We are a university robotics group that tests navigation for planetary missions in quarries and sand pits.
We need a six-wheeled exploration rover for use on Earth, which our own people can assemble and repair.

1. Two rovers a year. Parts and outside work should stay under 60,000 euros each.
2. With its wheels straight: at most 1,700 mm long, 1,000 mm wide and 1,150 mm high. At most 95 kg without payload.
3. It carries 10 kg on a flat top. The nose needs M4 threads at 0, ±35 and ±53 mm from the centreline for our existing mounts.
4. It climbs a 30° slope with payload and holds there without power. It drives at 0.45 m/s or more on level ground.
5. All six wheels carry load when two neighbours on one side differ by 250 mm in height. At least 220 mm stays clear under the body.
6. It turns on the spot, and drives sideways without turning its body.
7. A knock of 740 N along the direction of travel, at any wheel hub, leaves no lasting bend.
8. It carries our lidar (80 mm across, 132 mm high, 1 kg, four M4 on a 58 mm circle) with its window at least 850 mm above the ground, and our stereo camera beside it. Their mount survives 5 g.
9. Two satellite antennas with M10 studs stand at least 500 mm apart.
10. The supply is 48 V, for three hours at 260 W. Batteries are changed in the field without tools.
11. It works in rain and dust.
12. Emergency stops: one button toward each end, and one by radio.

---

**What 105 kg on a slope asks**

At the limits the rover weighs 95 kg and carries 10. On 30° it needs 105 × 9.81 × 0.5 = 515 N. Wheels of 130 mm radius turn that into 67 N m, or 11 N m each. The downhill pair takes more, an estimated 18 N m. The other governing case is the 740 N knock at a hub, which sizes tubes, pivots and steering.

**Six wheels on three pivots**

Fixed axles would leave wheels in the air on a 250 mm step. A rocker-bogie needs a differential linkage across the body, where batteries and payload should go. I choose three passive bogies, one along each side and one across the rear. The body then rests on three points and needs no differential. Side columns stand 576 mm apart and swing ±30°, so with the body level they follow 576 × sin 30° = 288 mm. Two tension springs centre each side bogie.

**The wheel beside its column**

Driving sideways needs every wheel steered to 90°. Turning about the middle axle needs atan(576/280) = 64° in front and 65° behind. A column above the tyre would avoid scrub torque, but its housing now starts 199 mm above the ground and the tyre reaches 260, so everything would rise by at least 61 mm. I put the wheel beside the column, its middle 101 mm out. The rover is still only 887 mm wide.

The offset costs torque. A wheel at its 35 N m peak pulls 280 N at its tread ribs, 125 mm from the axle, which asks 280 × 0.101 = 28 N m of the steering. The knock acts 152.5 mm out and asks 113 N m. A 4.3:1 servo gearmotor and a 100:1 strain wave set give 24 N m rated and 60 peak. The brake holds 0.3 × 4.3 × 100 = 129 N m, and the gear bears 143 momentarily. Three 3 mm dowels on a 22 mm circle back up the cup's screws. Alone under the knock they see 113 / (3 × 0.011) = 3.4 kN each, 484 MPa in shear, so they are hardened. The steering bearings are 53 mm apart, and the lower one takes about 1.9 kN.

**A drive inside the wheel**

A frameless motor of 0.25 N m turns a strain wave set of the same size 17: 0.25 × 100 × 70% = 17.5 N m rated, with the peak limited to 35. At 230°/s the rover makes 0.52 m/s. Each spring-applied brake holds 0.32 × 100 = 32 N m, so six hold 192 against the slope's 67. The output bearings sit 70.5 and 122.5 mm from the steering axis, with the tyre's middle between them, so the weight is shared.

A moulded tyre would need a mould for twelve wheels a year. The cost aim rules that out. Each tyre is six 15 mm layers of EPDM cut from sheet, with spokes in the same outline, bonded and stretched over a drum and four posts.

**Bogies that must regain their temper**

The rear drop tube is worst placed. The knock bends it with 740 × 0.323 = 239 N m at the beam's axis. A 25 mm tube with 5 mm wall has a modulus of 1,335 mm³, which gives 179 MPa, or 190 with the twist. Aluminium 6061-T6 yields at 240, but at a weld it falls to roughly half. So each bogie is welded, brought back to T6 as a whole, and only then milled on its seats, where 1 mm of stock is left.

The rear pivot axle takes 740 × 0.475 = 352 N m. Its 25 mm journal with a 14 mm bore sees 254 MPa, too much for aluminium, so it is tempered 420 stainless with 600 MPa yield. Its two dry polymer bushes, 43 mm apart, see 8.2 kN each, or 22 MPa. A steel lever on the axle meets fixed stops at ±30°.

**A bolted box from stock**

A welded body would warp and resist later changes. Four 25 mm square tubes with 3 mm wall are screwed to five bulkheads instead. Stainless sleeves in the tubes take the clamping force, which would crush the hollow walls. Two solid bars at the nose carry the M4 threads.

At two a year no piece gets a mould or die. Plates and covers are laser-cut and bent, so they stay flat or simply folded. Housings and shafts are turned, with their seats on one axis. Small boxes are printed in PA12. One gear size serves all twelve wheel and steering drives.

**Sensors above the deck**

About 2 kg at 5 g is 100 N. Acting some 440 mm above the mast's foot, it gives 44 N m. A 28 mm tube with 2 mm wall has 992 mm³ and sees 44 MPa. Pins and dimples fix the sensors' heading. The satellite antennas stand 560 mm apart on the deck.

**Batteries from below, cables through the joints**

Two 48 V, 11 Ah batteries hold 1,056 Wh. At 80% use that is 3.2 hours at 260 W. Their tray hangs on four studs in keyholes, slides 7 mm and is locked by two knurled screws. Each battery strap has four knurled screws too: socket heads would call for a key whenever fresh batteries come without a tray of their own. Loading from above would mean lifting the deck with its mast.

One 6 mm harness for each column runs through the hollow pivot axle and the bogie tubes, out of reach of stones. Only a short loop to the steered leg hangs outside. Servo drives sit in the joints, so supply, bus and enable are all that cross a pivot.

Two fans blow out through the deck. Air enters through filter mats in the floor. A drip pan under the fans catches rain, and a hose drains it. Foam gaskets close the panels.

**Order of assembly and service**

Frame, trays and electronics come first, then panels, the welded bogies, their columns, springs, deck and mast, wheels, and last the battery tray. A column comes off with its stub screws and one plug. The upper panel screws are knurled; the lower ones need a key.

**Check against the brief**

- Cost: not costed. Quotes must be summed against the 60,000 euros before release.
- Assembly and repair by the group's own people: to be tried on the first rover.
- Size: met, 1,517 × 887 × 1,013 mm within 1,700 × 1,000 × 1,150.
- Mass: to be weighed. The design mass is 75 kg, but an estimate by assemblies comes nearer 84. Both are under 95.
- Payload and nose threads: met, 10 kg on the deck and five M4 in each bar. Across the 220 mm between the rails, 98 N puts 30 MPa into a 118 mm strip of the 3 mm deck, against 240. Boxes and antennas leave two clear places for it, 118 mm long at the nose and 147 mm long ahead of the forward satellite antenna.
- Slope: to be tested for grip. The downhill pair would slightly exceed its 17.5 N m rating at the mass limit, within its peak; how long the motors bear that heat has to be worked out. Holding torque is met, 192 against 67 N m.
- Speed: met, 0.52 m/s against 0.45.
- Height difference: missed in the worst case. With the body level the bogies follow 288 mm, but a middle wheel alone in a 250 mm hole tilts its bogie 26° and the body about 5° the other way, just past the 30° stop. The side bogies' stops must open beyond 31°; how far has to be worked out, and the columns must move outward to keep the tyres off the body. Clearance under the body: met, 244 mm at the grips under the battery tray, against 220. The wheel drives hang lower, 93 mm above the ground.
- Turning on the spot and driving sideways: met, ±90°.
- Knock: to be tested. The worst tube reaches 190 of 240 MPa, and the steering brake holds 129 against 113 N m. But the gearmotor then sees 113 / 100 = 1.1 N m, above its 0.9 peak: its maker must confirm the gearhead for that, or a stronger one goes in.
- Lidar height: met, 973 mm at the window's middle against 850. Lidar mount: met, four M4 on 58 mm. The stereo camera hangs 118 mm behind the lidar's axis. Shock at 5 g: to be tested.
- Antenna spacing: met, 560 mm against 500.
- Running time: not shown. The 3.2 hours pass the 3 by only 8%, on an assumed 80% use; what cold, aged packs give at 260 W has to be worked out. Battery change: met without tools, with one tray or two, since knurled screws hold both the tray and the battery straps. Lowering the tray safely: missed. Someone must reach under and lower about 10 kg, which can drop on the hands as it leaves the studs. Two webbing slings must carry it down; where they hook to the body has to be worked out.
- Rain and dust: to be tested.
- Emergency stops: met for the two buttons, in two channels. The radio has its receiver, but the hand transmitter isn't in the model yet and must be added.

Three tight spots stay open. At full lock and full swing a tyre passes the body by an estimated 1.5 mm, which its flex can use up: one more reason to move the columns. A wheel that jams at full speed may put 95 N m on a gear cup whose screws and retaining compound hold an estimated 100, so the wheel cups need dowels like the steering's. The grille opens only about a fifth of each fan's area, so cooling must be measured.

**Short bogie swing and a tray that can drop**

The model that follows has neither the wider stops and column spacing nor the slings, wheel cup dowels and hand transmitter yet. All of them hold up its release.

design.py (build123d, millimetres) builds the pieces and their assembly, and ends with product, the parts list, where each made piece names the folder of its shop programs. Its other words: bodies: what moves as one, the first standing still; joins: how the copies of a body hold; joints: a tree, each at 0 in the pose drawn; stops: copies that meet at the end of a range; couples: gears, screws, belts and cables; rolls: how it runs on the floor; springs: their two ends; cables: drawn only; order: each copy with the way it comes from, and how far; show: about six seconds of the product at work; along: threaded on before the wire is fixed; carries: the load of its use; yearly: how many are made in a year; spec: the ratings, loads, sizes and flows of such a product; drives: what moves each axis; tools: tool points with their payload. Part 1 of 5:

FILE: design.py
"""Six-wheeled research rover on three bogies: every wheel is steered and driven.

Sizes are in the rover's own frame: X to the mast end, Y to its left, Z from the line that the tread ribs run on.
"""
import math
from collections import defaultdict, namedtuple
from functools import cache

from build123d import *


# ---- Chassis
AXLE_Z, COLUMN_Y = 125, 280  # wheel axles above the ground; steering axes from the middle
PIVOT_X, BOGIE_HALF = 192, 288  # side pivots; from a side pivot to its steering axes
BEAM_Z, STUB_Z, BEAM_OUT = 322, 240, 45  # bogie beams and end stubs above the ground; beam from its pivot plate
BOGIE_SWING, STEER_RANGE = 30, 90  # degrees each way

# ---- Body
HALF_L, HALF_W, DECK_Z = 650, 135, 420
DECK_T, FLOOR_T, TRAY_T, PLATE_T, END_T = 3, 1.2, 3, 8, 12
RAIL, RAIL_WALL = 25, 3
SLEEVE_D, SLEEVE_BORE = 8, 5.3  # the frame screws clamp through sleeves in the hollow rails
FRAME_LOW, FRAME_HIGH = 252, DECK_Z - DECK_T
RAIL_Y, RAIL_LOW, RAIL_HIGH = HALF_W - RAIL / 2, FRAME_LOW + RAIL / 2, FRAME_HIGH - RAIL / 2
RAIL_END, TRAY_Z = HALF_L - RAIL, FRAME_LOW + RAIL + TRAY_T
SEAM_X, PIVOT_BAY, PIVOT_PLATE = -302, 46, 54  # joint of the rear and middle panels; bulkheads and plate edges from the pivot
BULKHEAD_X, END_BULKHEAD_X = (SEAM_X, PIVOT_X - PIVOT_BAY, PIVOT_X + PIVOT_BAY), (7 - HALF_L, RAIL_END - 7)  # screws through the rails
END_SCREW_Y = 70
WINDOW, END_WINDOW, WINDOW_Z = (236, 90), (160, 100), 335  # cable ways in the bulkheads
BAR_HOLE_Y = (-53, -35, 0, 35, 53)  # payload holes in the front bars
FRONT_HALF, FRONT_T, FRONT_POST = 110, 2, 20
FRONT_SCREWS = [(y, z) for y in (-90, 90) for z in (WINDOW_Z - 48, WINDOW_Z, WINDOW_Z + 48)]
PANEL_T, PANEL_R, PANEL_POST, PANEL_GAP, PANEL_HOLE = 1.5, 3, 8, 0.3, 4  # the side panels are screwed to posts
PANEL_OUT = PANEL_POST + PANEL_T
PANEL_SLIT, SLIT_PANELS = (2, 5), ("middle", "front")  # across the middle of the upper edge, above the gasket
PANELS = {"rear": (2 - HALF_L, SEAM_X - 1), "middle": (SEAM_X + 1, PIVOT_X - PIVOT_PLATE - 1), "front": (PIVOT_X + PIVOT_PLATE + 1, 616)}
KNOB_X, KNOB_Z = {"rear": (-562, -357), "middle": (-247, 86), "front": (290, 574)}, (263, 400)
LEFT_KNOB_X = {**KNOB_X, "front": (KNOB_X["front"][0], 603)}  # ahead of the antenna bracket
# Soft silicone foam of the 10 kPa grade lies behind the side panels. The slit panels give between their screws, so theirs is thicker and narrower
GASKET_T, GASKET_BAND = {"rear": 11, "middle": 13, "front": 13}, {"rear": 20, "middle": 7, "front": 7}  # thickness, width along the rails
GASKET_END, GASKET_IN, GASKET_LAND, GASKET_HOLE = 16, 5, 22, 9.5  # width at the ends, inset, lands and holes at the posts
FLOOR_SLOT, FLOOR_SLOTS, FLOOR_PITCH, FILTER = (120, 4), 10, 14, (150, 140, 10)  # air inlets and drains under a filter mat
GUARD_T, LEAD_BUSH, CORNER_PORT = 1.5, (14, 8), (121, 365)  # lining of the cable ways; split bush: outside, length; its hole in the end bulkhead
DECK_SCREW_X = (-610, -460, -330, -170, -20, 120, 360, 480, 600)
FLOOR_SCREW_X, FLOOR_HOLE = (-610, -470, -330, 170, 400, 600), 3.8  # wide holes for the long row of M3
TRAYS = {"rear": (-635, -312), "middle": (-298, 142), "front": (244, 611)}
TRAY_HALF = {"rear": 128.5, "middle": 131.5, "front": 128.5}  # the inner two keep clear of the panels' foam
TRAY_SCREW_IN, AIR_WINDOWS = 20, {"rear": (-550, (80, 60)), "front": (586, (34, 190))}  # the front one lies ahead of the computer
TRAY_SLIDE, STUD_NECK, STUD_HEAD, RIVET_NUT, GRIP = 7, 7, (12, 3), (6, 8, 9), (10, 140)  # the battery tray slides onto four studs
TRAY_PLAY, KEYHOLE_PLAY, STUD_RAMP = 0.5, 0.6, (1.2, 0.7)  # under the heads and round the studs; width and height of the lead-in on the heads
FLOORS = {"rear": (-HALF_L, TRAYS["middle"][0] - TRAY_SLIDE - 1), "front": (TRAYS["middle"][1] + 1, HALF_L)}  # the battery tray hangs between them
CLINCH_HOLE = 5.4  # for self-clinching nuts M4
BEAM_Y, REAR_X = HALF_W + PLATE_T + BEAM_OUT, -HALF_L - PLATE_T - BEAM_OUT

# ---- Deck
MAST_X, BASE_L, BASE_HALF, BASE_H, BASE_WALL, BASE_ROUND = 302, 86, 112, 45, 5, 8
BASE_TOP, BASE_POCKET = DECK_Z + BASE_H, (22, 100)  # pockets from the middle
BASE_SCREWS = [(x, y) for x in (-32, 32) for y in (-105.5, 105.5)]
LID, LID_T, LID_X, LID_Y, LID_OPENING, LID_SCREW, LID_SOCKET = 70, 3, -4, 66, 48, 28, (6, 2)
LID_LEAD, BASE_LEADS = (6, -18), (MAST_X + 18, 86)  # the lidar's lead; it passes the deck with the charging lead, aside from the bus terminal
BRIDGE_L, BRIDGE_T, BRIDGE_R = 85, 2, 2
BRIDGE_X = MAST_X - BASE_L / 2 - BRIDGE_L / 2
BRIDGE_SCREW_X, BRIDGE_AERIALS = (BRIDGE_X - 32, BRIDGE_X + 32), [("Long whip antenna", (-28, -98)), ("White antenna", (0, 0)), ("Long whip antenna", (28, 98))]
GNSS_X, GNSS_BOX, GNSS_WALL, GNSS_PLANE, PUCK = (-582, -22), (98, 140, 31), 3, (84, 2), (62, 24)
GNSS_SCREWS, GNSS_SEAT = [(x, y) for x in (-15, 15) for y in (-55, 55)], 24.5
HATCH_X, HATCH, HATCH_OPENING = -422, (176, 144, 3), (150, 92)
HATCH_SCREWS = [(x, y) for x in (-76, 76) for y in (-58, 58)]
FOAM_T, FOAM_SQUEEZED = 2, 1.4  # gaskets under the hatch and the lids, squeezed by 30%
HATCH_Z, LID_Z = DECK_Z + FOAM_SQUEEZED, BASE_TOP + FOAM_SQUEEZED
MASTER_AT, REAR_STOP_AT = (6, 0), (-56, 22)  # on the hatch
GRILLE_X, GRILLE, GRILLE_HOLE, GRILLE_PITCH, GRILLE_GRID = -203, (260, 140, 1.5), 5, 10, (23, 11)
GRILLE_SCREWS = [(x, y) for x in (-122, 122) for y in (-62, 62)]
DECK_COVER_X = (GRILLE_X + GRILLE[0] / 2 + 1, BRIDGE_X - BRIDGE_L / 2 - 2)  # it carries the grille's line on to the bridge
DECK_COVER_SCREWS = [(DECK_COVER_X[1] - 8, y) for _, y in GRILLE_SCREWS[:2]]
FAN_X, FAN, FAN_H, FAN_PITCH, FAN_HOLE = (-237, -147), 80, 25, 71.5, 4.3  # standard 80 mm fans
PAN_X, PAN_HALF, PAN_DEPTH, PAN_WALL, PAN_FLANGE = (-295, -90), 57, (47, 42), 2, (14, 3)  # drip pan under the fans; its floor falls to the rear
PAN_WINDOW, PAN_WINDOW_DROP = (80, 16), 13  # the air enters high in its sides
PAN_SCREWS = [(x, s * (PAN_HALF + PAN_FLANGE[0] / 2)) for x in (PAN_X[0] + 15, PAN_X[1] - 15) for s in (-1, 1)]
HOSE, HOSE_BEND, HOSE_AT, HOSE_KNEES, HOSE_END = (11, 8), 25, (-325, 22), (342, 322), 244  # it drains the pan through the rear floor
SPOUT, SPOUT_L, SPOUT_X = (8.4, 6), 12, PAN_X[0] + HOSE[0] / 2
CONSOLE_X, CONSOLE_L, CONSOLE_HALF, CONSOLE_TOP, CONSOLE_H, PRINT_WALL = 457, 150, 76, 56, 16, 3
CONSOLE_KNOBS, CONSOLE_SCREWS = [(65, -66), (65, 66)], [(-66, -42), (-66, 42)]
STOP_BOX_AT, STOP_BOX, STOP_BOX_SCREWS = (43, -12), (44, 84, 28), [(-15, 4), (15, 4)]
STOP_Y, RESET_Y = -24, 26  # on the stop box
RECEIVER_AT, RECEIVER, STOP_AERIAL_AT = (-22, -28), (66, 46, 8), (0, 6)
LAMP_AT = [(-630, -103), (-630, 103)]
GROMMETS = {"Deck grommet": (20, DECK_T, 15), "Bridge grommet": (20, DECK_T, 15), "Base grommet": (20, DECK_T, 15), "Panel grommet": (14, PANEL_T, 10), "Lid grommet": (8, LID_T, 5)}  # hole, sheet, bore
# Wherever rain reaches a lead, its grommet or bush closes on it: count, diameter and pitch of the leads
SEALED = {"Bridge grommet": (3, 3, 4.5), "Base grommet": (2, 4, 6), "Panel grommet": (2, 2.5, 4), "Lid grommet": (1, 4, 0), "Lead bush": (1, 3, 0), "Corner bush": (2, 2.5, 4)}
AERIAL_X, AERIAL_PITCH, AERIAL_OUT, AERIAL_Z = 552, 44, 12, 404  # the pair of antennas on the left front panel, above the tyre's sweep
AERIAL_SCREW_X, AERIAL_SCREW_Z, AERIAL_GROMMET = (AERIAL_X - 12, AERIAL_X + 12), 386, (503, 381)
CORNER_X, CORNER_Y, CORNER_Z, CORNER_T = 655, 141.5, FRAME_HIGH - RAIL, 3  # the pair at the front corner, inboard of the tyre's sweep
CORNER_SCREWS = [(HALF_L - RAIL / 2 + s * 6, RAIL_Y) for s in (-1, 1)]
CONSOLE_LEADS = (CONSOLE_X + 30, -12)
DECK_CABLE_HOLES = {"Bridge grommet": [(BRIDGE_X, 0), (MAST_X, 0)], "Base grommet": [BASE_LEADS], "Deck grommet": [(GNSS_X[0], 0), (GNSS_X[1], 0), CONSOLE_LEADS]}

# ---- Mast
MAST_D, MAST_WALL, MAST_LOW, MAST_HIGH = 28, 2, 430, 808
FOOT_D, HEAD_Z, HEAD_D, PLATFORM_Z, PLATFORM_T = 34, 820, 70, 872, 4
COLLAR_PCD, HEAD_PCD, HEAD_PORT_Z = 34, 58, 840
MAST_PIN, MAST_PIN_Z, DIMPLE_D = (3, 6), (MAST_LOW + 10, MAST_HIGH - 12), 5  # pins and two dimples fix the sensors' heading
TIE_Z, TIE_W, TIE_T, MAST_LEAD, MAST_LEAD_AT = (550, 630, 710), 3.6, 1, 4, (-8, 13.8)  # cable ties hold the lidar's lead on the mast
SPARE_HOLES, SPARE_POST, SPARE_POST_L = [(x, y) for x in (-130, -100, -70) for y in (-33, 33)], (62, -55), 15  # for further sensors on the platform
ARM_W, ARMS = 84, {180: 140, 60: 100, -60: 100}  # arms of the platform: direction and reach
LIDAR_Z, LIDAR_D, LIDAR_BASE, LIDAR_H, LIDAR_FACING = PLATFORM_Z + PLATFORM_T, 80, 55, 132, -65
STEREO_X, STEREO, STEREO_DROP, STEREO_SCREW_Y = -118, (44, 150, 26), 28, 18
CAMERA_OUT, CAMERA_ARM, CAMERA, CAMERA_SCREW = 80, 60, (30, 30, 30), 10

# ---- Bogies
BEAM_D, BEAM_WALL, SIDE_BEAM_L, REAR_BEAM_L, CAP_T = 32, 3, 542, 384, 3
DROP_D, DROP_WALL, DROP_ANGLE, DROP_SHORT, DROP_BEND = 25, 5, 56, 3, 50
DROP_L = (BEAM_Z - STUB_Z) / math.sin(math.radians(DROP_ANGLE))
DROP_RUN = DROP_L * math.cos(math.radians(DROP_ANGLE))
BEND_RUN = DROP_BEND * math.tan(math.radians(DROP_ANGLE / 2))
STUB_FACE, STUB_FLANGE, STUB_PILOT, SIDE_STUB_L, REAR_STUB_L, REAR_SOCKET = 24, (48, 5), 30, 84, 28, 23
STUB_DOWEL, *STUB_SCREWS = [(20 * math.cos(math.radians(a)), 20 * math.sin(math.radians(a))) for a in (270, 0, 180, 240, 300)]
WELD_STOCK = 1  # left on the seats of a bogie until it is welded and heat-treated
PIN_D, PIN_L = 4, 10  # ISO 8734, in the stubs and as steering stops
REAR_KNEE = COLUMN_Y - STUB_FACE - REAR_STUB_L - BEND_RUN
LUG_X, LUG_UP, LUG_T, LUG_W, LUG_HOLE = 205, 25, 4, 22, 12
ANCHOR_Z, ANCHOR_T, ANCHOR_W, ANCHOR_EYE, ANCHOR_SCREW = 392, 3, 64, (34, 22), (22, 408)
SPRING_D, SPRING_WIRE, SPRING_COILS, SPRING_FREE = 22, 2.5, 40, 148

# ---- Bogie pivots, along their axis from the plate's outer face
JOURNAL, BUSH_D, BUSH_L, BUSH_FLANGE, AXLE_BORE, AXLE_HEXAGON, AXLE_PCD = 25, 28, 16.5, (35, 1.5), 14, 22, 44
BLOCK, BLOCK_SCREWS = (76, 64, 58), [(x, y) for x in (-28, 28) for y in (-22, 22)]
BLOCK_END, END_PLAY, LEVER_T, LEVER_W, LEVER_L = -PLATE_T - BLOCK[2], 0.2, 10, 18, 39
LEVER_Z = BLOCK_END - BUSH_FLANGE[1] - END_PLAY
HEXAGON_END, AXLE_THREAD, LEVER_HUB = LEVER_Z - LEVER_T + 0.7, 20, 40
AXLE_END, AXLE_FLANGE, AXLE_FACE = -90, 56, 8
BUFFER_D, BUFFER_BORE, BUFFER_L, BUFFERS = 18, 10.2, 12, [(s * 29, -22) for s in (-1, 1)]
READER_SCREWS = [(-8, 26), (8, 26)]

# ---- Strain wave sets, size 17, in the wheel drives and the steering columns
SPLINE_D, SPLINE_W, SPLINE_PCD, PITCH_D, RATIO, WAVE_HUB_L = 60, 6.5, 54, 43.2, 100, 11.1
CUP_L, CUP_BOSS, CUP_PILOT, CUP_PCD, CUP_FLOOR, CLAMP_T = 21.4, 27.2, 11, 19, 3.6, 2
CUP_THREAD, CUP_THREAD_L, CLAMP_RING = 5, 8, (29, 8)  # the size 17 cup takes six M5, on a hard ring
SPLINE_SCREWS, WAVE_BORE, KEY_W, KEY_R, KEY_L = 12, 8, 2, 5, 8  # the steering's wave generator has a keyway to DIN 6885
CUP_DOWEL, CUP_DOWELS, CUP_DOWEL_PCD = (3, 10), 3, 22  # ISO 8734, between the screws of the steering's cup

# ---- Steering column, heights above the ground
COLUMN_LOW, COLUMN_BAND, COLUMN_HIGH, CONE_LOW, CONE_TOP, COVER_TOP = 194, 258, 292, 298, 312, 450
COLUMN_D, BAND_D, COVER_D, COVER_WALL = 68, 72, 44, 2
LOWER_BEARING, UPPER_BEARING, STEER_SEAL, SNAP_RING = (30, 47, 9), (30, 42, 7), (32, 47, 7), (28.8, 32.8, 1.5)  # 6906, 6806
LOWER_Z, UPPER_Z, CHAMBER_D, WAIST_D, LEG_TOP, SHAFT_TOP, SHAFT_BORE = 202, 256, 38, 20, 186, 267, (10, 210)
LEG_PCD, LEG_PILOT, GEARHEAD_PCD, GEARHEAD_Z, SET_SCREW_Z, SPLINE_Z = 45, 16, 28, 302, 308, SHAFT_TOP + CUP_L
STOP_R, STOP_GROOVE, PORT_Z, PORT_X, DUCT_R, DUCT_D, DUCT_Z = 29, (5, 4), 224, 32, 28, 8.5, 245
GEARHEAD_D, FLAT_LEAD, SLOT_CORNER = 36, (7, 1.5), 2.2  # the flat lead runs down the side of the gear motor
HOOD, HOOD_T, HOOD_SCREWS = (26, 22), 3, [(-9, -7), (-9, 7)]  # turns the wheel's lead down, close to the column
LOOP_D, LOOP_OUT, LOOP_BEND, HARNESS_D, COLUMN_PLUG, COLUMN_PLUG_Y = 5, 7, 15, 6, (13, 25), 32

# ---- Wheel drive, along the axle, outward from the steering axis
LEG_HALF, LEG_D, NECK_W, BELL_D, BELL_END = 21, 74, 42, 68, -48
LEG_PORT, LEG_PORT_X, BELL_PCD, GEAR_PCD = -11, 35, 58, 66
STATOR_D, STATOR_BORE, STACK, STACK_END, ROTOR_BORE = 50, 35, 8, 10, 26
MOTOR_BEARING, MOTOR_BEARING_AT, ENCODER_AT, ENCODER_RING = (10, 19, 5), (-43, 15), -14, (26, 12, 4)  # 6800
BELL_FLOOR, BRAKE_D, BRAKE_L, BRAKE_PCD, BRAKE_FLAT, RING_DRIVE = MOTOR_BEARING_AT[0] + MOTOR_BEARING[2], 42, 14, 36, 5.3, (43, 14, 6)
BRAKE_END, SPLINE_AT = BELL_FLOOR + BRAKE_L, 36
DRIVE_PLUG, DRIVE_PLUG_R, DRIVE_PLUG_TURN, DRIVE_PLUG_OUT = (5.6, 8, 3.4), 19, 45, 3  # the leads plug into the ring drive along its rim
DRIVE_PLUGS, DRIVE_GUARD = {"Drive supply plug": (-12.5, -1), "Drive motor plug": (-8.5, 1)}, (29.6, 27.6, -4)  # height and keyed side; a collar keeps the leads off the rotor
CUP_END, WAVE_HUB = SPLINE_AT + CUP_L, SPLINE_AT - WAVE_HUB_L
WHEEL_BEARING, WHEEL_BEARING_AT, WHEEL_SEAL = (30, 47, 9), (66, 118), (35, 52, 7)  # 6906
GEAR_FLANGE, GEAR_D, GEAR_END, FLANGE_D, FLANGE_T, HUB_PILOT, HUB_PCD = 48, 58, 136, 72, 8, 40, 60

# ---- Wheel
TYRE_IN, TYRE_W, TYRE_LAYERS, SPOKE_ROOT = 56, 90, 6, 1
TYRE_OUT = TYRE_IN + TYRE_W
CLEAT_R, RIB_R, TREAD_R, TREAD_IN = 130, AXLE_Z, 123, 117
CORE_R, CORE_WALL, DRUM_D, DRUM_WALL, CAP_THREAD = 69, 4, 90, 2, 24
DRUM_GRIP, POST_GRIP = 2, 0.4  # the tyre is stretched over them by so much
CLEATS, RIBS, CLEAT_W, RIB_W, SPOKE_W, SPOKE_SPREAD, SPOKE_FOOT = 8, 11, 9, 4, 4.5, 16, 70
HUB_D, HUB_FACE_D, HUB_T, HUB_WEB, HUB_CAP_D, POST_PCD, POST_D, DISC_T = 164, 140, 13, 5, 92, 116, 14, 4

# ---- Electrics in the body: length, width, height and places
BATTERY, BATTERY_PLUG, STRAP_W, STRAP_T = (190, 180, 100), (65, 60, 108), 40, 1.5
BATTERY_STOP_D, BATTERY_STOP_L, DRAIN_D = 14, 9, 6
BATTERY_STOP_X = [sum(TRAYS["middle"]) / 2 + k * (BATTERY[0] + BATTERY_STOP_D + 0.8) for k in (-1, 0, 1)]
BATTERY_X, BATTERY_STOPS = [(a + b) / 2 for a, b in zip(BATTERY_STOP_X, BATTERY_STOP_X[1:])], [(x, y) for x in BATTERY_STOP_X for y in (-60, 60)]
BUS, BUS_AT = (60, 30, 20), {"right bogie": (300, -57), "left bogie": (300, 57), "rear bogie": (-598, -85)}
CHOPPER, CHOPPER_AT = (94, 42, 34), (-570, 77)
FUSE_BLOCK, FUSE_BLOCK_AT = (52, 44, 24), (-534, -78)
CHARGE_GUARD, CHARGE_GUARD_AT = (70, 40, 22), (-385, 50)
PACK_FUSE, PACK_FUSE_AT = (18, 40, 14), (65, 0)
COMPUTER, COMPUTER_AT = (170, 180, 55), (479, 0)
CONVERTER, CONVERTER_AT = (44, 62, 22), [(-478, -78), (-478, -8)]
CONTACTOR, CONTACTOR_AT = (44, 56, 52), (-478, 72)
FUSE, FUSE_AT = (90, 26, 28), (-385, 98)
SWITCH, SWITCH_AT = (54, 100, 24), (363, 0)
BOARD, BOARD_AT, BOARD_POST, BOARD_HOLES = (130, 110, 1.6), (-383, -50), 8, [(x, y) for x in (-60, 60) for y in (-50, 50)]
BOARD_PLUGS = {"supply": (-40, 46), "contactor": (-16, 46), "coil": (26, 48), "stop loop": (44, 48), "chopper": (-8, 20), "enable": (54, 22), "inhibit": (54, 12),
               **{f"outlet {k + 1}": (-45.5 + 13 * k, -46) for k in range(8)}}  # outlets 1 and 2 feed the converters, the others the drives

# ---- Standard parts
PITCH = {3: 0.5, 4: 0.7, 5: 0.8, 6: 1, 8: 1.25, 10: 1.5, 12: 1.5}
CLEAR = {3: 3.4, 4: 4.5, 5: 5.5, 6: 6.6, 8: 9}
CAP_HEAD, BUTTON_HEAD, SUNK_HEAD = {3: 5.5, 4: 7, 5: 8.5}, {3: 5.7, 4: 7.6, 5: 9.5, 6: 10.5, 8: 14, 10: 17.5}, {3: 6.72, 4: 8.96, 5: 11.2}
HEX_KEY = {3: 2, 4: 2.5, 5: 3, 6: 4, 8: 5, 10: 6}
SEAT, TIGHT = -0.016, 0.01  # on the outside and the bore of a 30 mm bearing: N7 and k5
SMALL_SEAT, SMALL_TIGHT, PUSH = -0.004, 0.004, -0.02  # K6 and k5 for the thin 6800; g6 for a ring that is set in retaining compound
OVERSIZE = 0.08  # bushes and shaft seals are sold up to 0.3 over their seat
UP, DOWN = (0, 0, 1), (0, 0, -1)
STANDING = (Align.CENTER, Align.CENTER, Align.MIN)
HANGING = (Align.CENTER, Align.CENTER, Align.MAX)

Bore = namedtuple("Bore", "at along d depth tap through sink ream", defaults=(0, False, 0, False))
Turning = namedtuple("Turning", "outside inside edge reliefs", defaults=((), 0.5, ()))
Folding = namedtuple("Folding", "line t r start end")


def clearance(at, along, m, depth, sunk=False):
    return Bore(at, along, CLEAR[m], depth, through=True, sink=SUNK_HEAD[m] if sunk else 0)


def tapped(at, along, m, depth, through=False):
    """A thread of that depth; a blind one is drilled three pitches deeper."""
    return Bore(at, along, m - PITCH[m], depth if through else depth + 3 * PITCH[m], depth, through)


def circle_of(pcd, count, first=0):
    return [(pcd / 2 * math.cos(a), pcd / 2 * math.sin(a)) for a in (math.radians(first + k * 360 / count) for k in range(count))]


def thread_size(hole):
    return next(m for m in PITCH if abs(m - PITCH[m] - hole.d) < 0.01)


def drill(holes):
    """Cuts the holes from the part being built: drilled, tapped and countersunk."""
    kinds = defaultdict(list)
    for hole in holes:
        kinds[hole._replace(at=None, along=None)].append(Plane(hole.at, z_dir=hole.along).location)
    for hole, mouths in kinds.items():
        with Locations(*mouths):
            if hole.tap < hole.depth:
                Cylinder(hole.d / 2, hole.depth, align=STANDING, mode=Mode.SUBTRACT)
            if hole.tap:
                Cylinder(thread_size(hole) / 2, hole.tap, align=STANDING, mode=Mode.SUBTRACT)
            if hole.sink:
                Cone(hole.sink / 2, hole.d / 2, (hole.sink - hole.d) / 2, align=STANDING, mode=Mode.SUBTRACT)


def steps(start, *rows):
    """A line of (radius, z) from rows of (diameter, end) or, for a cone, (diameter, diameter at the end, end)."""
    line = []
    for *sizes, end in rows:
        line += [p for p in ((sizes[0] / 2, start), (sizes[-1] / 2, end)) if p not in line[-1:]]
        start = end
    return line


def half_section(shape):
    """The corners of a turned piece, with its square outer edges broken."""
    low, high = shape.outside[0][1], shape.outside[-1][1]
    ring = [Vector(p) for p in (*shape.outside, *(shape.inside or [(0, low), (0, high)])[::-1])]
    corners = []
    for before, here, after in zip(ring[-1:] + ring, ring, ring[1:] + ring[:1]):
        a, b = here - before, after - here
        size = min(shape.edge, math.floor(4 * min(a.length, b.length)) / 10)
        if here.X and size > 0.15 and a.normalized().cross(b.normalized()).Z > 0.99:
            corners += [here - a.normalized() * size, here + b.normalized() * size]
        else:
            corners.append(here)
    return [(round(p.X, 4), round(p.Y, 4)) for p in corners]


def section_of(shape):
    """The sketch that is revolved about Z, with its thread reliefs (diameter, from, to)."""
    with BuildSketch() as section:
        Polygon(*half_section(shape), align=None)
        for d, start, end in shape.reliefs:
            with Locations((d / 2, start)):
                Rectangle(6, end - start, align=(Align.MIN, Align.MIN), mode=Mode.SUBTRACT)
    return Plane.XZ * section.sketch


def fold_of(shape):
    """The section of a bent sheet across X, from the (y, z) corners of its middle line."""
    line = [Vector(p) for p in shape.line]
    ways = [(b - a).normalized() for a, b in zip(line, line[1:])]
    lefts = [Vector(-w.Y, w.X) * (shape.t / 2) for w in ways]
    shifts = [lefts[0], *(a + b for a, b in zip(lefts, lefts[1:])), lefts[-1]]
    with BuildSketch() as section:
        Polygon(*[p - s for p, s in zip(line, shifts)], *[p + s for p, s in zip(line, shifts)][::-1], align=None)
        for p, s, a, b in zip(line[1:], shifts[1:], ways, ways[1:]):
            turn = a.cross(b).Z
            fillet(section.vertices().sort_by_distance(p + s * turn)[0], shape.r)
            fillet(section.vertices().sort_by_distance(p - s * turn)[0], shape.r + shape.t)
    return Plane.YZ.offset(shape.start) * section.sketch


def ring_of(outside, inside, plane=Plane.XY):
    with BuildSketch() as ring:
        Circle(outside / 2)
        Circle(inside / 2, mode=Mode.SUBTRACT)
    return plane * ring.sketch


def shifted(points, x, y=0):
    return [(x + u, y + v) for u, v in points]


def unit_screws(size):
    """The two tapped feet of a boxed unit."""
    return [(s * (size[0] / 2 - 8), s * (size[1] / 2 - 8)) for s in (-1, 1)]


# ---------------------------------------------------------------- Body
TRAY_LOCKS = [(sum(TRAYS["middle"]) / 2, y) for y in (-RAIL_Y, RAIL_Y)]


def rail_holes(top):
    z = RAIL_HIGH if top else RAIL_LOW
    holes = [Bore((x, -RAIL / 2, 0), (0, 1, 0), SLEEVE_D, RAIL, through=True, ream=True) for x in (*BULKHEAD_X, *END_BULKHEAD_X)]
    holes += [tapped((x, s * RAIL / 2, KNOB_Z[top] - z), (0, -s, 0), 3, RAIL_WALL, True) for s, knobs in ((-1, KNOB_X), (1, LEFT_KNOB_X)) for pair in knobs.values() for x in pair]  # one rail serves either side
    if top:
        return holes + [tapped((x, 0, RAIL / 2), DOWN, 3, RAIL_WALL, True) for x in (*DECK_SCREW_X, *BRIDGE_SCREW_X)]
    holes += [tapped((x, 0, -RAIL / 2), UP, m, RAIL_WALL, True) for m, row in ((3, FLOOR_SCREW_X), (4, tray_screw_x("middle"))) for x in row]
    holes += [Bore((TRAY_LOCKS[0][0], 0, -RAIL / 2), UP, RIVET_NUT[0], RAIL_WALL, through=True, sink=RIVET_NUT[1])]
    return holes + [tapped((x, 0, RAIL / 2), DOWN, 3, RAIL_WALL, True) for bay in FLOORS for x in tray_screw_x(bay)]


def tray_screw_x(bay):
    start, end = TRAYS[bay]
    return [start + TRAY_SCREW_IN, end - TRAY_SCREW_IN]


def tray_screws(bay):
    return [(x, y) for x in tray_screw_x(bay) for y in (-RAIL_Y, RAIL_Y)]


def rail(top):
    with BuildPart() as tube:
        with BuildSketch(Plane.YZ.offset(-HALF_L)):
            Rectangle(RAIL, RAIL)
            Rectangle(RAIL - 2 * RAIL_WALL, RAIL - 2 * RAIL_WALL, mode=Mode.SUBTRACT)
        extrude(amount=HALF_L + RAIL_END)
        drill(rail_holes(top))
    return tube.part


def make_top_rail():
    return rail(True)


def make_bottom_rail():
    return rail(False)


RAIL_SLEEVE = Turning(steps(-RAIL / 2, (SLEEVE_D - 0.4, SLEEVE_D + 0.04, 0.8 - RAIL / 2), (SLEEVE_D + 0.04, RAIL / 2 - 0.8), (SLEEVE_D + 0.04, SLEEVE_D - 0.4, RAIL / 2)),
                      steps(-RAIL / 2, (SLEEVE_BORE, RAIL / 2)), 0)


def make_rail_sleeve():
    with BuildPart() as sleeve:
        revolve(section_of(RAIL_SLEEVE), Axis.Z)
    return sleeve.part


# Upright plates are drawn lying: their x runs across the plate and their y is the height in the rover.
def edge_holes(level):
    return [tapped((s * (HALF_W - RAIL), z, level), (-s, 0, 0), 5, 14) for s in (-1, 1) for z in (RAIL_LOW, RAIL_HIGH)]


BULKHEAD_HOLES = edge_holes(PLATE_T / 2)
END_SCREWS = [(y, z) for y in (-END_SCREW_Y, END_SCREW_Y) for z in (RAIL_LOW, RAIL_HIGH)]
END_BULKHEAD_HOLES = edge_holes(END_T - (RAIL_END - END_BULKHEAD_X[1])) + [clearance((*p, END_T), DOWN, 5, END_T) for p in END_SCREWS] + [tapped((*p, END_T), DOWN, 3, 7) for p in FRONT_SCREWS]
END_BULKHEAD_HOLES += [Bore((*CORNER_PORT, END_T), DOWN, LEAD_BUSH[0], END_T, through=True)]


def bulkhead_outline(window):
    with BuildSketch() as outline:
        with Locations((0, (FRAME_LOW + FRAME_HIGH) / 2)):
            Rectangle(2 * HALF_W, FRAME_HIGH - FRAME_LOW)
            with GridLocations(2 * RAIL_Y, RAIL_HIGH - RAIL_LOW, 2, 2):
                Rectangle(RAIL, RAIL, mode=Mode.SUBTRACT)
        with Locations((0, WINDOW_Z)):
            RectangleRounded(*window, 10, mode=Mode.SUBTRACT)
    return outline.sketch


def make_bulkhead():
    with BuildPart() as plate:
        extrude(bulkhead_outline(WINDOW), PLATE_T)
        drill(BULKHEAD_HOLES)
    return plate.part


def make_end_bulkhead():
    with BuildPart() as plate:
        extrude(bulkhead_outline(END_WINDOW), END_T)
        drill(END_BULKHEAD_HOLES)
    return plate.part


BLOCK_HOLES = [clearance((x, BEAM_Z + y, PLATE_T), DOWN, 6, PLATE_T) for x, y in BLOCK_SCREWS]
REAR_PLATE_HOLES = BLOCK_HOLES + [tapped((*p, PLATE_T), DOWN, 5, PLATE_T, True) for p in END_SCREWS]
PIVOT_PLATE_HOLES = BLOCK_HOLES + [clearance((x, z, PLATE_T), DOWN, 5, PLATE_T) for x in (-PIVOT_BAY, PIVOT_BAY) for z in (RAIL_LOW, RAIL_HIGH)]
PIVOT_PLATE_HOLES += [tapped((s * ANCHOR_SCREW[0], ANCHOR_SCREW[1], PLATE_T), DOWN, 5, PLATE_T, True) for s in (-1, 1)]


def pivot_outline(half, high):
    with BuildSketch() as outline:
        with Locations((0, (FRAME_LOW + high) / 2)):
            RectangleRounded(2 * half, high - FRAME_LOW, 2)
        with Locations((0, BEAM_Z)):
            Circle(BUSH_FLANGE[0] / 2 + 1, mode=Mode.SUBTRACT)
    return outline.sketch


def make_rear_plate():
    with BuildPart() as plate:
        extrude(pivot_outline(HALF_W, DECK_Z), PLATE_T)
        drill(REAR_PLATE_HOLES)
    return plate.part


def make_pivot_plate():
    with BuildPart() as plate:
        extrude(pivot_outline(PIVOT_PLATE, FRAME_HIGH), PLATE_T)
        drill(PIVOT_PLATE_HOLES)
    return plate.part


BAR_HOLES = [tapped((RAIL / 2, y, 0), (-1, 0, 0), 4, 8) for y in BAR_HOLE_Y] + [tapped((-RAIL / 2, y, 0), (1, 0, 0), 5, 10) for y in (-END_SCREW_Y, END_SCREW_Y)]
BAR_HOLES += [tapped((0, s * FRONT_SCREWS[-1][0], RAIL / 2), DOWN, 3, 8) for s in (-1, 1)] + [tapped((*p, -RAIL / 2), UP, 4, 9) for p in shifted(CORNER_SCREWS, RAIL / 2 - HALF_L)]


def make_front_bar():
    with BuildPart() as bar:
        Box(RAIL, 2 * HALF_W, RAIL)
        drill(BAR_HOLES)
    return bar.part


# The front plate is drawn lying, its x upright.
FRONT_FOLD = Folding([(-FRONT_HALF + 1, 0.5), (-FRONT_HALF + 1, FRONT_POST + 1), (FRONT_HALF - 1, FRONT_POST + 1), (FRONT_HALF - 1, 0.5)], FRONT_T, 2, FRAME_LOW + RAIL + 0.5, FRAME_HIGH - RAIL - 0.5)
FRONT_HOLES = [clearance((z, y, FRONT_POST + FRONT_T), DOWN, 3, FRONT_T) for y, z in FRONT_SCREWS]


def make_front_plate():
    with BuildPart() as plate:
        extrude(fold_of(FRONT_FOLD), FRONT_FOLD.end - FRONT_FOLD.start, (1, 0, 0))
        drill(FRONT_HOLES)
    return plate.part


def panel_fold(bay):
    """A side cover about its own middle; its face looks to -y, and its turned edges stop just short of the rails."""
    y, low, high, half = PANEL_T / 2 - PANEL_OUT, FRAME_LOW + PANEL_T / 2, FRAME_HIGH - PANEL_T / 2, (PANELS[bay][1] - PANELS[bay][0]) / 2
    return Folding([(-PANEL_GAP, low), (y, low), (y, high), (-PANEL_GAP, high)], PANEL_T, PANEL_R, -half, half)


def panel_holes(bay, side):
    middle = sum(PANELS[bay]) / 2
    holes = [Bore((side * (middle - x), -PANEL_OUT, z), (0, 1, 0), PANEL_HOLE, PANEL_T, through=True) for x in (LEFT_KNOB_X if side > 0 else KNOB_X)[bay] for z in KNOB_Z]
    if (bay, side) == ("front", 1):
        holes += [clearance((middle - x, -PANEL_OUT, AERIAL_SCREW_Z), (0, 1, 0), 4, PANEL_T) for x in AERIAL_SCREW_X]
        holes += [Bore((middle - AERIAL_GROMMET[0], -PANEL_OUT, AERIAL_GROMMET[1]), (0, 1, 0), GROMMETS["Panel grommet"][0], PANEL_T, through=True)]  # aerial leads
    return holes


def panel(bay, side):
    fold = panel_fold(bay)
    with BuildPart() as cover:
        extrude(fold_of(fold), fold.end - fold.start, (1, 0, 0))
        drill(panel_holes(bay, side))
        if bay in SLIT_PANELS:
            with Locations((0, -PANEL_OUT / 2, FRAME_HIGH)):
                Box(PANEL_SLIT[0], PANEL_OUT, PANEL_SLIT[1], align=HANGING, mode=Mode.SUBTRACT)
    return cover.part


def make_right_rear_panel():
    return panel("rear", -1)


def make_left_rear_panel():
    return panel("rear", 1)


def make_right_middle_panel():
    return panel("middle", -1)


def make_left_middle_panel():
    return panel("middle", 1)


def make_right_front_panel():
    return panel("front", -1)


def make_left_front_panel():
    return panel("front", 1)


def gasket(bay):
    """Drawn lying, its y the height. It seals on the rails and the bulkheads, and butts against the pivot plate."""
    start, end = (x + (1 if x < PIVOT_X else -1) * (abs(x - PIVOT_X) == PIVOT_PLATE + 1) for x in PANELS[bay])
    height, posts = FRAME_HIGH - FRAME_LOW - 2 * GASKET_IN, sorted({*KNOB_X[bay], *LEFT_KNOB_X[bay]})
    with BuildPart() as frame:
        with BuildSketch():
            with Locations(((start + end) / 2, (FRAME_LOW + FRAME_HIGH) / 2)):
                Rectangle(end - start, height)
                RectangleRounded(end - start - 2 * GASKET_END, height - 2 * GASKET_BAND[bay], 3, mode=Mode.SUBTRACT)
            with Locations(*[(x, z) for x in posts for z in (RAIL_LOW + GASKET_IN / 2, RAIL_HIGH - GASKET_IN / 2)]):
                Rectangle(GASKET_LAND, RAIL - GASKET_IN)
            with Locations(*[(x, z) for x in posts for z in KNOB_Z]):  # round the posts
                Circle(GASKET_HOLE / 2, mode=Mode.SUBTRACT)
            with Locations(*[(x, KNOB_Z[0]) for x in posts]):  # the lower holes are open to the edge
                Rectangle(GASKET_HOLE, RAIL, align=(Align.CENTER, Align.MAX), mode=Mode.SUBTRACT)
            with Locations(*[(x, z) for x in (SEAM_X, *END_BULKHEAD_X) for z in (RAIL_LOW, RAIL_HIGH)]):  # round the rail screws
                Rectangle(12, 16, mode=Mode.SUBTRACT)
        extrude(amount=GASKET_T[bay])
    return frame.part


def make_rear_gasket():
    return gasket("rear")


def make_middle_gasket():
    return gasket("middle")


def make_front_gasket():
    return gasket("front")


FAN_SCREWS = [(x, y) for x in (-FAN_PITCH / 2, FAN_PITCH / 2) for y in (-FAN_PITCH / 2, FAN_PITCH / 2)]
DECK_SCREWS = [(x, y) for x in DECK_SCREW_X for y in (-RAIL_Y, RAIL_Y)] + [(HALF_L - RAIL / 2, s * FRONT_SCREWS[-1][0]) for s in (-1, 1)]
DECK_HOLES = [clearance((*p, DECK_T), DOWN, m, DECK_T, True) for m, spots in ((3, DECK_SCREWS + PAN_SCREWS), (4, [p for x in FAN_X for p in shifted(FAN_SCREWS, x)])) for p in spots]
DECK_NUTS = shifted(HATCH_SCREWS, HATCH_X) + shifted(CONSOLE_KNOBS, CONSOLE_X)
DECK_HOLES += [Bore((*p, DECK_T), DOWN, CLINCH_HOLE, DECK_T, through=True) for p in DECK_NUTS]
DECK_HOLES += [tapped((*p, DECK_T), DOWN, 3, DECK_T, True) for p in shifted(GRILLE_SCREWS, GRILLE_X) + DECK_COVER_SCREWS]


def deck_outline():
    with BuildSketch() as outline:
        RectangleRounded(2 * HALF_L, 2 * HALF_W, 1)
        with Locations((HATCH_X, 0)):
            RectangleRounded(*HATCH_OPENING, 8, mode=Mode.SUBTRACT)
        small = [(x, y) for x in BRIDGE_SCREW_X for y in (-RAIL_Y, RAIL_Y)] + shifted(CONSOLE_SCREWS, CONSOLE_X) + [p for x in GNSS_X for p in shifted(GNSS_SCREWS, x)]
        for d, spots in ((FAN - 4, [(x, 0) for x in FAN_X]), *[(GROMMETS[name][0], at) for name, at in DECK_CABLE_HOLES.items()], (8, LAMP_AT), (CLEAR[5], shifted(BASE_SCREWS, MAST_X)), (CLEAR[3], small)):
            with Locations(*spots):
                Circle(d / 2, mode=Mode.SUBTRACT)
    return outline.sketch


def make_deck():
    with BuildPart() as deck:
        extrude(deck_outline(), DECK_T)
        drill(DECK_HOLES)
    return deck.part


def floor(bay):
    start, end = FLOORS[bay]
    with BuildPart() as sheet:
        with BuildSketch():
            with Locations(((start + end) / 2, 0)):
                RectangleRounded(end - start, 2 * HALF_W, 1)
            with Locations(*[(x, y) for x in FLOOR_SCREW_X if start < x < end for y in (-RAIL_Y, RAIL_Y)]):
                Circle(FLOOR_HOLE / 2, mode=Mode.SUBTRACT)
            with Locations((sum(TRAYS[bay]) / 2, 0)):  # air inlets and drains
                with GridLocations(FLOOR_PITCH, 0, FLOOR_SLOTS, 1):
                    SlotOverall(*FLOOR_SLOT, rotation=90, mode=Mode.SUBTRACT)
            if bay == "rear":
                with Locations(HOSE_AT):
                    Circle(HOSE[0] / 2 + 0.2, mode=Mode.SUBTRACT)
        extrude(amount=FLOOR_T)
    return sheet.part


def make_rear_floor():
    return floor("rear")


def make_front_floor():
    return floor("front")


def make_filter_mat():
    with BuildPart() as mat:
        with BuildSketch():
            RectangleRounded(*FILTER[:2], 5)
        extrude(amount=FILTER[2])
    return mat.part


BOXED = [("Bus terminal", BUS, list(BUS_AT.values())), ("Computer", COMPUTER, [COMPUTER_AT]), ("Converter 12 V", CONVERTER, CONVERTER_AT[:1]), ("Converter 5 V", CONVERTER, CONVERTER_AT[1:]),
         ("Contactor", CONTACTOR, [CONTACTOR_AT]), ("Main fuse", FUSE, [FUSE_AT]), ("Ethernet switch", SWITCH, [SWITCH_AT]),
         ("Brake chopper", CHOPPER, [CHOPPER_AT]), ("Fuse block", FUSE_BLOCK, [FUSE_BLOCK_AT]), ("Charge guard", CHARGE_GUARD, [CHARGE_GUARD_AT])]
STRAP_SCREWS = [(x, y) for x in (-10, 10) for y in (-BATTERY[1] / 2 - 12, BATTERY[1] / 2 + 12)]


def in_bay(bay, spots):
    return [p for p in spots if TRAYS[bay][0] < p[0] < TRAYS[bay][1]]


def tray_holes(bay):
    straps = [p for x in BATTERY_X for p in shifted(STRAP_SCREWS, x)]
    return [tapped((*p, TRAY_T), DOWN, 3, TRAY_T, True) for p in in_bay(bay, straps)]


def tray_outline(bay):
    start, end = TRAYS[bay]
    with BuildSketch() as outline:
        with Locations(((start + end) / 2, 0)):
            RectangleRounded(end - start, 2 * TRAY_HALF[bay], 5)
        feet = [p for _, size, spots in BOXED for at in spots for p in shifted(unit_screws(size), *at)] + shifted(BOARD_HOLES, *BOARD_AT)
        if bay == "middle":
            with Locations(*shifted(tray_screws(bay), TRAY_SLIDE)):  # keyholes
                Circle((STUD_HEAD[0] + KEYHOLE_PLAY) / 2, mode=Mode.SUBTRACT)
                with Locations((-TRAY_SLIDE / 2, 0)):
                    SlotCenterToCenter(TRAY_SLIDE, STUD_NECK + KEYHOLE_PLAY, mode=Mode.SUBTRACT)
            holes = ((CLEAR[4], TRAY_LOCKS), (CLEAR[3], BATTERY_STOPS), (DRAIN_D, [(x, s * (GRIP[1] / 2 + 15)) for x in BATTERY_STOP_X for s in (-1, 1)]))
        else:
            with Locations((AIR_WINDOWS[bay][0], 0)):
                RectangleRounded(*AIR_WINDOWS[bay][1], 12, mode=Mode.SUBTRACT)
            holes = [(CLEAR[3], tray_screws(bay) + in_bay(bay, feet)), *[(HOSE[0] + 1, [p]) for p in in_bay(bay, [HOSE_AT])]]
        for d, spots in holes:
            with Locations(*spots):
                Circle(d / 2, mode=Mode.SUBTRACT)
    return outline.sketch


def tray(bay):
    with BuildPart() as plate:
        extrude(tray_outline(bay), TRAY_T)
        drill(tray_holes(bay))
    return plate.part


def make_rear_tray():
    return tray("rear")


def make_battery_tray():
    return tray("middle")


def make_front_tray():
    return tray("front")


STUD_GAP = TRAY_T + TRAY_PLAY
STUD_L = STUD_GAP + STUD_HEAD[1]
TRAY_STUD = Turning(steps(-STUD_L, (STUD_HEAD[0], -STUD_GAP - STUD_RAMP[1]), (STUD_HEAD[0], STUD_HEAD[0] - 2 * STUD_RAMP[0], -STUD_GAP), (STUD_NECK, 0)), edge=0)
TRAY_STUD_HOLE = clearance((0, 0, -STUD_L), UP, 4, STUD_L, True)
GRIP_HOLES = [tapped((0, y, GRIP[0] / 2), DOWN, 3, GRIP[0], True) for _, y in BATTERY_STOPS[:2]]


def make_tray_stud():
    with BuildPart() as stud_body:
        revolve(section_of(TRAY_STUD), Axis.Z)
        drill([TRAY_STUD_HOLE])
    return stud_body.part


def make_tray_grip():
    with BuildPart() as bar:
        Box(*GRIP, GRIP[0])
        drill(GRIP_HOLES)
    return bar.part


def hat(half, height, foot, t):
    """The middle line of a hat section, from its half width outside and the reach of its feet."""
    side = [(foot, t / 2), (half - t / 2, t / 2), (half - t / 2, height - t / 2)]
    return [(-y, z) for y, z in side] + side[::-1]


STRAP_PAD = 3  # foam between strap and battery, squeezed from 4
STRAP_FOLD = Folding(hat(BATTERY[1] / 2 + 2, BATTERY[2] + STRAP_PAD + STRAP_T, BATTERY[1] / 2 + 18, STRAP_T), STRAP_T, 1.5, -STRAP_W / 2, STRAP_W / 2)
STRAP_HOLES = [clearance((*p, STRAP_T), DOWN, 3, STRAP_T) for p in STRAP_SCREWS]


def make_battery_strap():
    with BuildPart() as strap:
        extrude(fold_of(STRAP_FOLD), STRAP_W, (1, 0, 0))
        drill(STRAP_HOLES)
    return strap.part


BATTERY_STOP = Turning(steps(0, (BATTERY_STOP_D, BATTERY_STOP_L)), steps(0, (CLEAR[3], BATTERY_STOP_L)), 0)


def make_battery_stop():
    with BuildPart() as stop:
        revolve(section_of(BATTERY_STOP), Axis.Z)
    return stop.part


def make_battery_pad():
    with BuildPart() as pad:
        with BuildSketch():
            RectangleRounded(STRAP_W, BATTERY[1] - 20, 3)
        extrude(amount=STRAP_PAD + 1)
    return pad.part


def make_power_board():
    with BuildPart() as board:
        with BuildSketch():
            Rectangle(*BOARD[:2])
            with Locations(*BOARD_HOLES):
                Circle(1.6, mode=Mode.SUBTRACT)
        extrude(amount=BOARD[2])
    return board.part


# ---------------------------------------------------------------- Deck fittings
def make_vent_grille():
    with BuildPart() as grille:
        with BuildSketch():
            RectangleRounded(*GRILLE[:2], 3)
            with Locations(*GRILLE_SCREWS):
                Circle(CLEAR[3] / 2, mode=Mode.SUBTRACT)
            with GridLocations(GRILLE_PITCH, GRILLE_PITCH, *GRILLE_GRID):
                Circle(GRILLE_HOLE / 2, mode=Mode.SUBTRACT)
        extrude(amount=GRILLE[2])
    return grille.part


def make_deck_cover():
    with BuildPart() as cover:
        with BuildSketch():
            with Locations((sum(DECK_COVER_X) / 2, 0)):
                RectangleRounded(DECK_COVER_X[1] - DECK_COVER_X[0], GRILLE[1], 3)
            for d, spots in ((CLEAR[3], DECK_COVER_SCREWS + shifted(GNSS_SCREWS, GNSS_X[1])), (GROMMETS["Deck grommet"][0] + 5, [(GNSS_X[1], 0)])):
                with Locations(*spots):
                    Circle(d / 2, mode=Mode.SUBTRACT)
        extrude(amount=GRILLE[2])
    return cover.part


def make_drip_pan():
    """It hangs under the deck, and keeps the rain that falls through the fans off the batteries."""
    (rear, front), middle = PAN_X, sum(PAN_X) / 2
    with BuildPart() as pan:
        with BuildSketch(Plane.XZ):
            Polygon((rear, 0), (rear, -PAN_DEPTH[0]), (front, -PAN_DEPTH[1]), (front, 0), align=None)
        extrude(amount=PAN_HALF, both=True)
        fillet(pan.edges().filter_by(Axis.Z), 5)
        offset(amount=-PAN_WALL, openings=pan.faces().sort_by(Axis.Z)[-1], kind=Kind.INTERSECTION)
        with BuildSketch():
            with Locations((middle, 0)):
                RectangleRounded(front - rear, 2 * (PAN_HALF + PAN_FLANGE[0]), 5)
                RectangleRounded(front - rear - 2 * PAN_WALL, 2 * (PAN_HALF - PAN_WALL), 5 - PAN_WALL, mode=Mode.SUBTRACT)
        extrude(amount=-PAN_FLANGE[1])
        with BuildSketch(Plane.XZ):
            with Locations(*[(x, -PAN_WINDOW_DROP) for x in FAN_X]):
                RectangleRounded(*PAN_WINDOW, 3)
        extrude(amount=PAN_HALF, both=True, mode=Mode.SUBTRACT)
        with Locations((SPOUT_X, HOSE_AT[1], -PAN_DEPTH[0] - SPOUT_L)):
            Cylinder(SPOUT[0] / 2, SPOUT_L + 1, align=STANDING)
            Cylinder(SPOUT[1] / 2, SPOUT_L + 2 * PAN_WALL, align=STANDING, mode=Mode.SUBTRACT)
        drill([clearance((*p, 0), DOWN, 3, PAN_FLANGE[1]) for p in PAN_SCREWS])
    return pan.part

def make_switch_hatch():
    with BuildPart() as hatch:
        with BuildSketch():
            RectangleRounded(*HATCH[:2], 4)
            for d, spots in ((CLEAR[4], HATCH_SCREWS), (22.3, [REAR_STOP_AT]), (40.5, [MASTER_AT])):  # 22.3: panel hole to IEC 60947-5-1
                with Locations(*spots):
                    Circle(d / 2, mode=Mode.SUBTRACT)
        extrude(amount=HATCH[2])
    return hatch.part


def make_hatch_gasket():
    with BuildPart() as frame:
        with BuildSketch():
            RectangleRounded(HATCH[0] - 2, HATCH[1] - 2, 3)
            RectangleRounded(*HATCH_OPENING, 8, mode=Mode.SUBTRACT)
            with Locations(*HATCH_SCREWS):
                Circle(CLEAR[4] / 2, mode=Mode.SUBTRACT)
        extrude(amount=FOAM_T)
    return frame.part


def make_antenna_box():
    length, width, height = GNSS_BOX
    with BuildPart() as box:
        with BuildSketch():
            RectangleRounded(length, width, 3)
        extrude(amount=height)
        chamfer(box.edges().group_by(Axis.Z)[-1], 1)
        with BuildSketch():
            RectangleRounded(length - 2 * GNSS_WALL, width - 2 * GNSS_WALL, 2)
            with Locations(*[(x, math.copysign(width / 2, y)) for x, y in GNSS_SCREWS]):  # screw pillars
                RectangleRounded(12, width - 2 * GNSS_SCREWS[-1][1] + 12, 5, mode=Mode.SUBTRACT)
        extrude(amount=height - GNSS_WALL, mode=Mode.SUBTRACT)
        drill([Bore((*p, height), DOWN, d, depth) for p in GNSS_SCREWS for d, depth in ((CLEAR[3], height), (CAP_HEAD[3] + 1, height - GNSS_SEAT))] + [Bore((0, 0, height), DOWN, 10.5, GNSS_WALL)])
    return box.part


def make_ground_plane():
    with BuildPart() as disc:
        extrude(ring_of(GNSS_PLANE[0], 10.5), GNSS_PLANE[1])
    return disc.part


BRIDGE_FOLD = Folding(hat(BASE_HALF, BASE_H, HALF_W, BRIDGE_T), BRIDGE_T, BRIDGE_R, -BRIDGE_L / 2, BRIDGE_L / 2 - 1)
BRIDGE_HOLES = [clearance((x - BRIDGE_X, y, BRIDGE_T), DOWN, 3, BRIDGE_T) for x in BRIDGE_SCREW_X for y in (-RAIL_Y, RAIL_Y)]
BRIDGE_HOLES += [Bore((x, y, BASE_H), DOWN, 6.6 if y else 10.5, BRIDGE_T, through=True) for _, (x, y) in BRIDGE_AERIALS]


def make_antenna_bridge():
    with BuildPart() as bridge:
        extrude(fold_of(BRIDGE_FOLD), BRIDGE_FOLD.end - BRIDGE_FOLD.start, (1, 0, 0))
        drill(BRIDGE_HOLES)
    return bridge.part


AERIAL_SPOTS = [-AERIAL_PITCH / 2, AERIAL_PITCH / 2]
AERIAL_FOLD = Folding([(1, -26), (1, -1), (AERIAL_OUT + 7, -1)], 2, 2, AERIAL_SPOTS[0] - 10, AERIAL_SPOTS[-1] + 10)
AERIAL_HOLES = [Bore((x, AERIAL_OUT, 0), DOWN, 6.6, 2, through=True) for x in AERIAL_SPOTS] + [clearance((x - AERIAL_X, 2, AERIAL_SCREW_Z - AERIAL_Z), (0, -1, 0), 4, 2) for x in AERIAL_SCREW_X]


def make_antenna_bracket():
    with BuildPart() as bracket:
        extrude(fold_of(AERIAL_FOLD), AERIAL_FOLD.end - AERIAL_FOLD.start, (1, 0, 0))
        drill(AERIAL_HOLES)
    return bracket.part


def make_corner_bracket():
    """It hangs under the end of the upper front bar."""
    near, far, inner, outer = RAIL_END + 0.5, CORNER_X + AERIAL_SPOTS[1] + 7, RAIL_Y - 7, CORNER_Y + 6.5
    with BuildPart() as bracket:
        with BuildSketch() as outline:
            Polygon((near, inner), (HALF_L, inner), (far, 2 * CORNER_Y - outer), (far, outer), (near, outer), align=None)
            fillet(outline.vertices(), 3)
            for m, spots in ((4, CORNER_SCREWS), (6, [(CORNER_X + x, CORNER_Y) for x in AERIAL_SPOTS])):
                with Locations(*spots):
                    Circle(CLEAR[m] / 2, mode=Mode.SUBTRACT)
        extrude(amount=CORNER_T)
    return bracket.part


def make_stop_console():
    with BuildPart() as console:
        with BuildSketch(Plane.YZ):
            Polygon((-CONSOLE_HALF, 0), (CONSOLE_HALF, 0), (CONSOLE_HALF, 4), (CONSOLE_TOP, CONSOLE_H), (-CONSOLE_TOP, CONSOLE_H), (-CONSOLE_HALF, 4), align=None)
        extrude(amount=CONSOLE_L / 2, both=True)
        with BuildSketch():
            RectangleRounded(CONSOLE_L - 2 * PRINT_WALL, 2 * CONSOLE_TOP - 2, 3)
            with Locations(*CONSOLE_SCREWS):  # screw bosses
                RectangleRounded(14, 12, 3, mode=Mode.SUBTRACT)
        extrude(amount=CONSOLE_H - PRINT_WALL, mode=Mode.SUBTRACT)
        with Locations(*[(x, y, 4) for x, y in CONSOLE_KNOBS]):  # seats of the knurled screws
            Box(20, 16, CONSOLE_H, align=STANDING, mode=Mode.SUBTRACT)
        through = [(p, CLEAR[4]) for p in CONSOLE_KNOBS] + [(p, CLEAR[3]) for p in shifted(STOP_BOX_SCREWS, *STOP_BOX_AT) + shifted(unit_screws(RECEIVER), *RECEIVER_AT)]
        through += [(p, 20) for p in shifted([(0, STOP_Y), (0, RESET_Y)], *STOP_BOX_AT)] + [(STOP_AERIAL_AT, 6.6), (RECEIVER_AT, 16)]
        drill([Bore((*p, 0), UP, d, CONSOLE_H) for p, d in through] + [Bore((*p, 0), UP, 2.3, 10) for p in CONSOLE_SCREWS])
    return console.part


def make_stop_box():
    length, width, height = STOP_BOX
    with BuildPart() as box:
        with BuildSketch():
            RectangleRounded(length, width, 4)
        extrude(amount=height)
        chamfer(box.edges().group_by(Axis.Z)[-1], 1)
        with BuildSketch():
            RectangleRounded(length - 2 * PRINT_WALL, width - 2 * PRINT_WALL, 2)
            with Locations(*STOP_BOX_SCREWS):  # screw bosses
                RectangleRounded(10, 9, 2, mode=Mode.SUBTRACT)
        extrude(amount=height - PRINT_WALL, mode=Mode.SUBTRACT)
        drill([Bore((*p, 0), UP, 2.3, 10) for p in STOP_BOX_SCREWS] + [Bore((0, y, height), DOWN, 16.3, PRINT_WALL) for y in (STOP_Y, RESET_Y)])
    return box.part


# ---------------------------------------------------------------- Mast
LID_SCREWS = [(x, y) for x in (-LID_SCREW, LID_SCREW) for y in (-LID_SCREW, LID_SCREW)]
BASE_POCKETS = [((0, s * sum(BASE_POCKET) / 2), (BASE_L - 2 * BASE_WALL, BASE_POCKET[1] - BASE_POCKET[0]), 10) for s in (-1, 1)]
BASE_OPENINGS = [((LID_X, s * LID_Y), (LID_OPENING, LID_OPENING), 7) for s in (-1, 1)]
FOOT_SCREW_Z = (12, 28)
BASE_HOLES = [tapped((*p, 0), UP, 5, 10) for p in BASE_SCREWS] + [tapped((*p, BASE_H), DOWN, 3, BASE_WALL, True) for s in (-1, 1) for p in shifted(LID_SCREWS, LID_X, s * LID_Y)]
BASE_HOLES += [tapped((BASE_L / 2, 0, z), (-1, 0, 0), 6, BASE_L / 2 - FOOT_D / 2 + 1, True) for z in FOOT_SCREW_Z]


def make_mast_base():
    with BuildPart() as base:
        Box(BASE_L, 2 * BASE_HALF, BASE_H, align=STANDING)
        fillet(base.edges().group_by(Axis.Z)[-1].sort_by(Axis.X)[-1], BASE_ROUND)
        for pockets, depth in ((BASE_POCKETS, BASE_H - BASE_WALL), (BASE_OPENINGS, BASE_H)):
            with BuildSketch():
                for at, size, r in pockets:
                    with Locations(at):
                        RectangleRounded(*size, r)
            extrude(amount=depth, mode=Mode.SUBTRACT)
        Cylinder(FOOT_D / 2, BASE_H, align=STANDING, mode=Mode.SUBTRACT)
        drill(BASE_HOLES)
    return base.part


def lid(hole):
    with BuildPart() as plate:
        with BuildSketch():
            RectangleRounded(LID, LID, 10)
            with Locations(*LID_SCREWS):
                Circle(CLEAR[3] / 2, mode=Mode.SUBTRACT)
            if hole:
                with Locations(LID_SOCKET):
                    Circle(hole / 2, mode=Mode.SUBTRACT)
                with Locations(LID_LEAD):
                    Circle(GROMMETS["Lid grommet"][0] / 2, mode=Mode.SUBTRACT)
        extrude(amount=LID_T)
    return plate.part


def make_base_lid():
    return lid(0)


def make_socket_lid():
    return lid(16.3)


def make_lid_gasket():
    with BuildPart() as frame:
        with BuildSketch():
            RectangleRounded(LID - 1, LID - 1, 9.5)
            RectangleRounded(*BASE_OPENINGS[0][1], BASE_OPENINGS[0][2], mode=Mode.SUBTRACT)
            with Locations(*LID_SCREWS):
                Circle(CLEAR[3] / 2, mode=Mode.SUBTRACT)
        extrude(amount=FOAM_T)
    return frame.part


MAST_FOOT = Turning(steps(DECK_Z + 4, (FOOT_D - 0.05, BASE_TOP), (42, BASE_TOP + 3), (42, 34, BASE_TOP + 8)), steps(DECK_Z + 4, (20, MAST_LOW), (MAST_D + 0.1, BASE_TOP + 8)))
MAST_COLLAR = Turning(steps(MAST_HIGH - 25, (31, 33, MAST_HIGH - 8), (33, 44, MAST_HIGH + 2), (44, HEAD_Z)), steps(MAST_HIGH - 25, (MAST_D + 0.1, MAST_HIGH), (20, HEAD_Z)))
PIN_HOLE = MAST_PIN[0] + 0.05
MAST_FOOT_HOLES = [Bore((MAST_FOOT.outside[0][0], 0, DECK_Z + z), (-1, 0, 0), 2, 3.2, through=True, sink=DIMPLE_D) for z in FOOT_SCREW_Z] + [Bore((-FOOT_D / 2, 0, MAST_PIN_Z[0]), (1, 0, 0), PIN_HOLE, 3.2, through=True)]
MAST_TUBE_HOLES = [Bore((-MAST_D / 2, 0, z - MAST_LOW), (1, 0, 0), PIN_HOLE, MAST_WALL + 0.2, through=True) for z in MAST_PIN_Z]
MAST_COLLAR_HOLES = [tapped((*p, HEAD_Z), DOWN, 3, 6) for p in circle_of(COLLAR_PCD, 4, 45)]
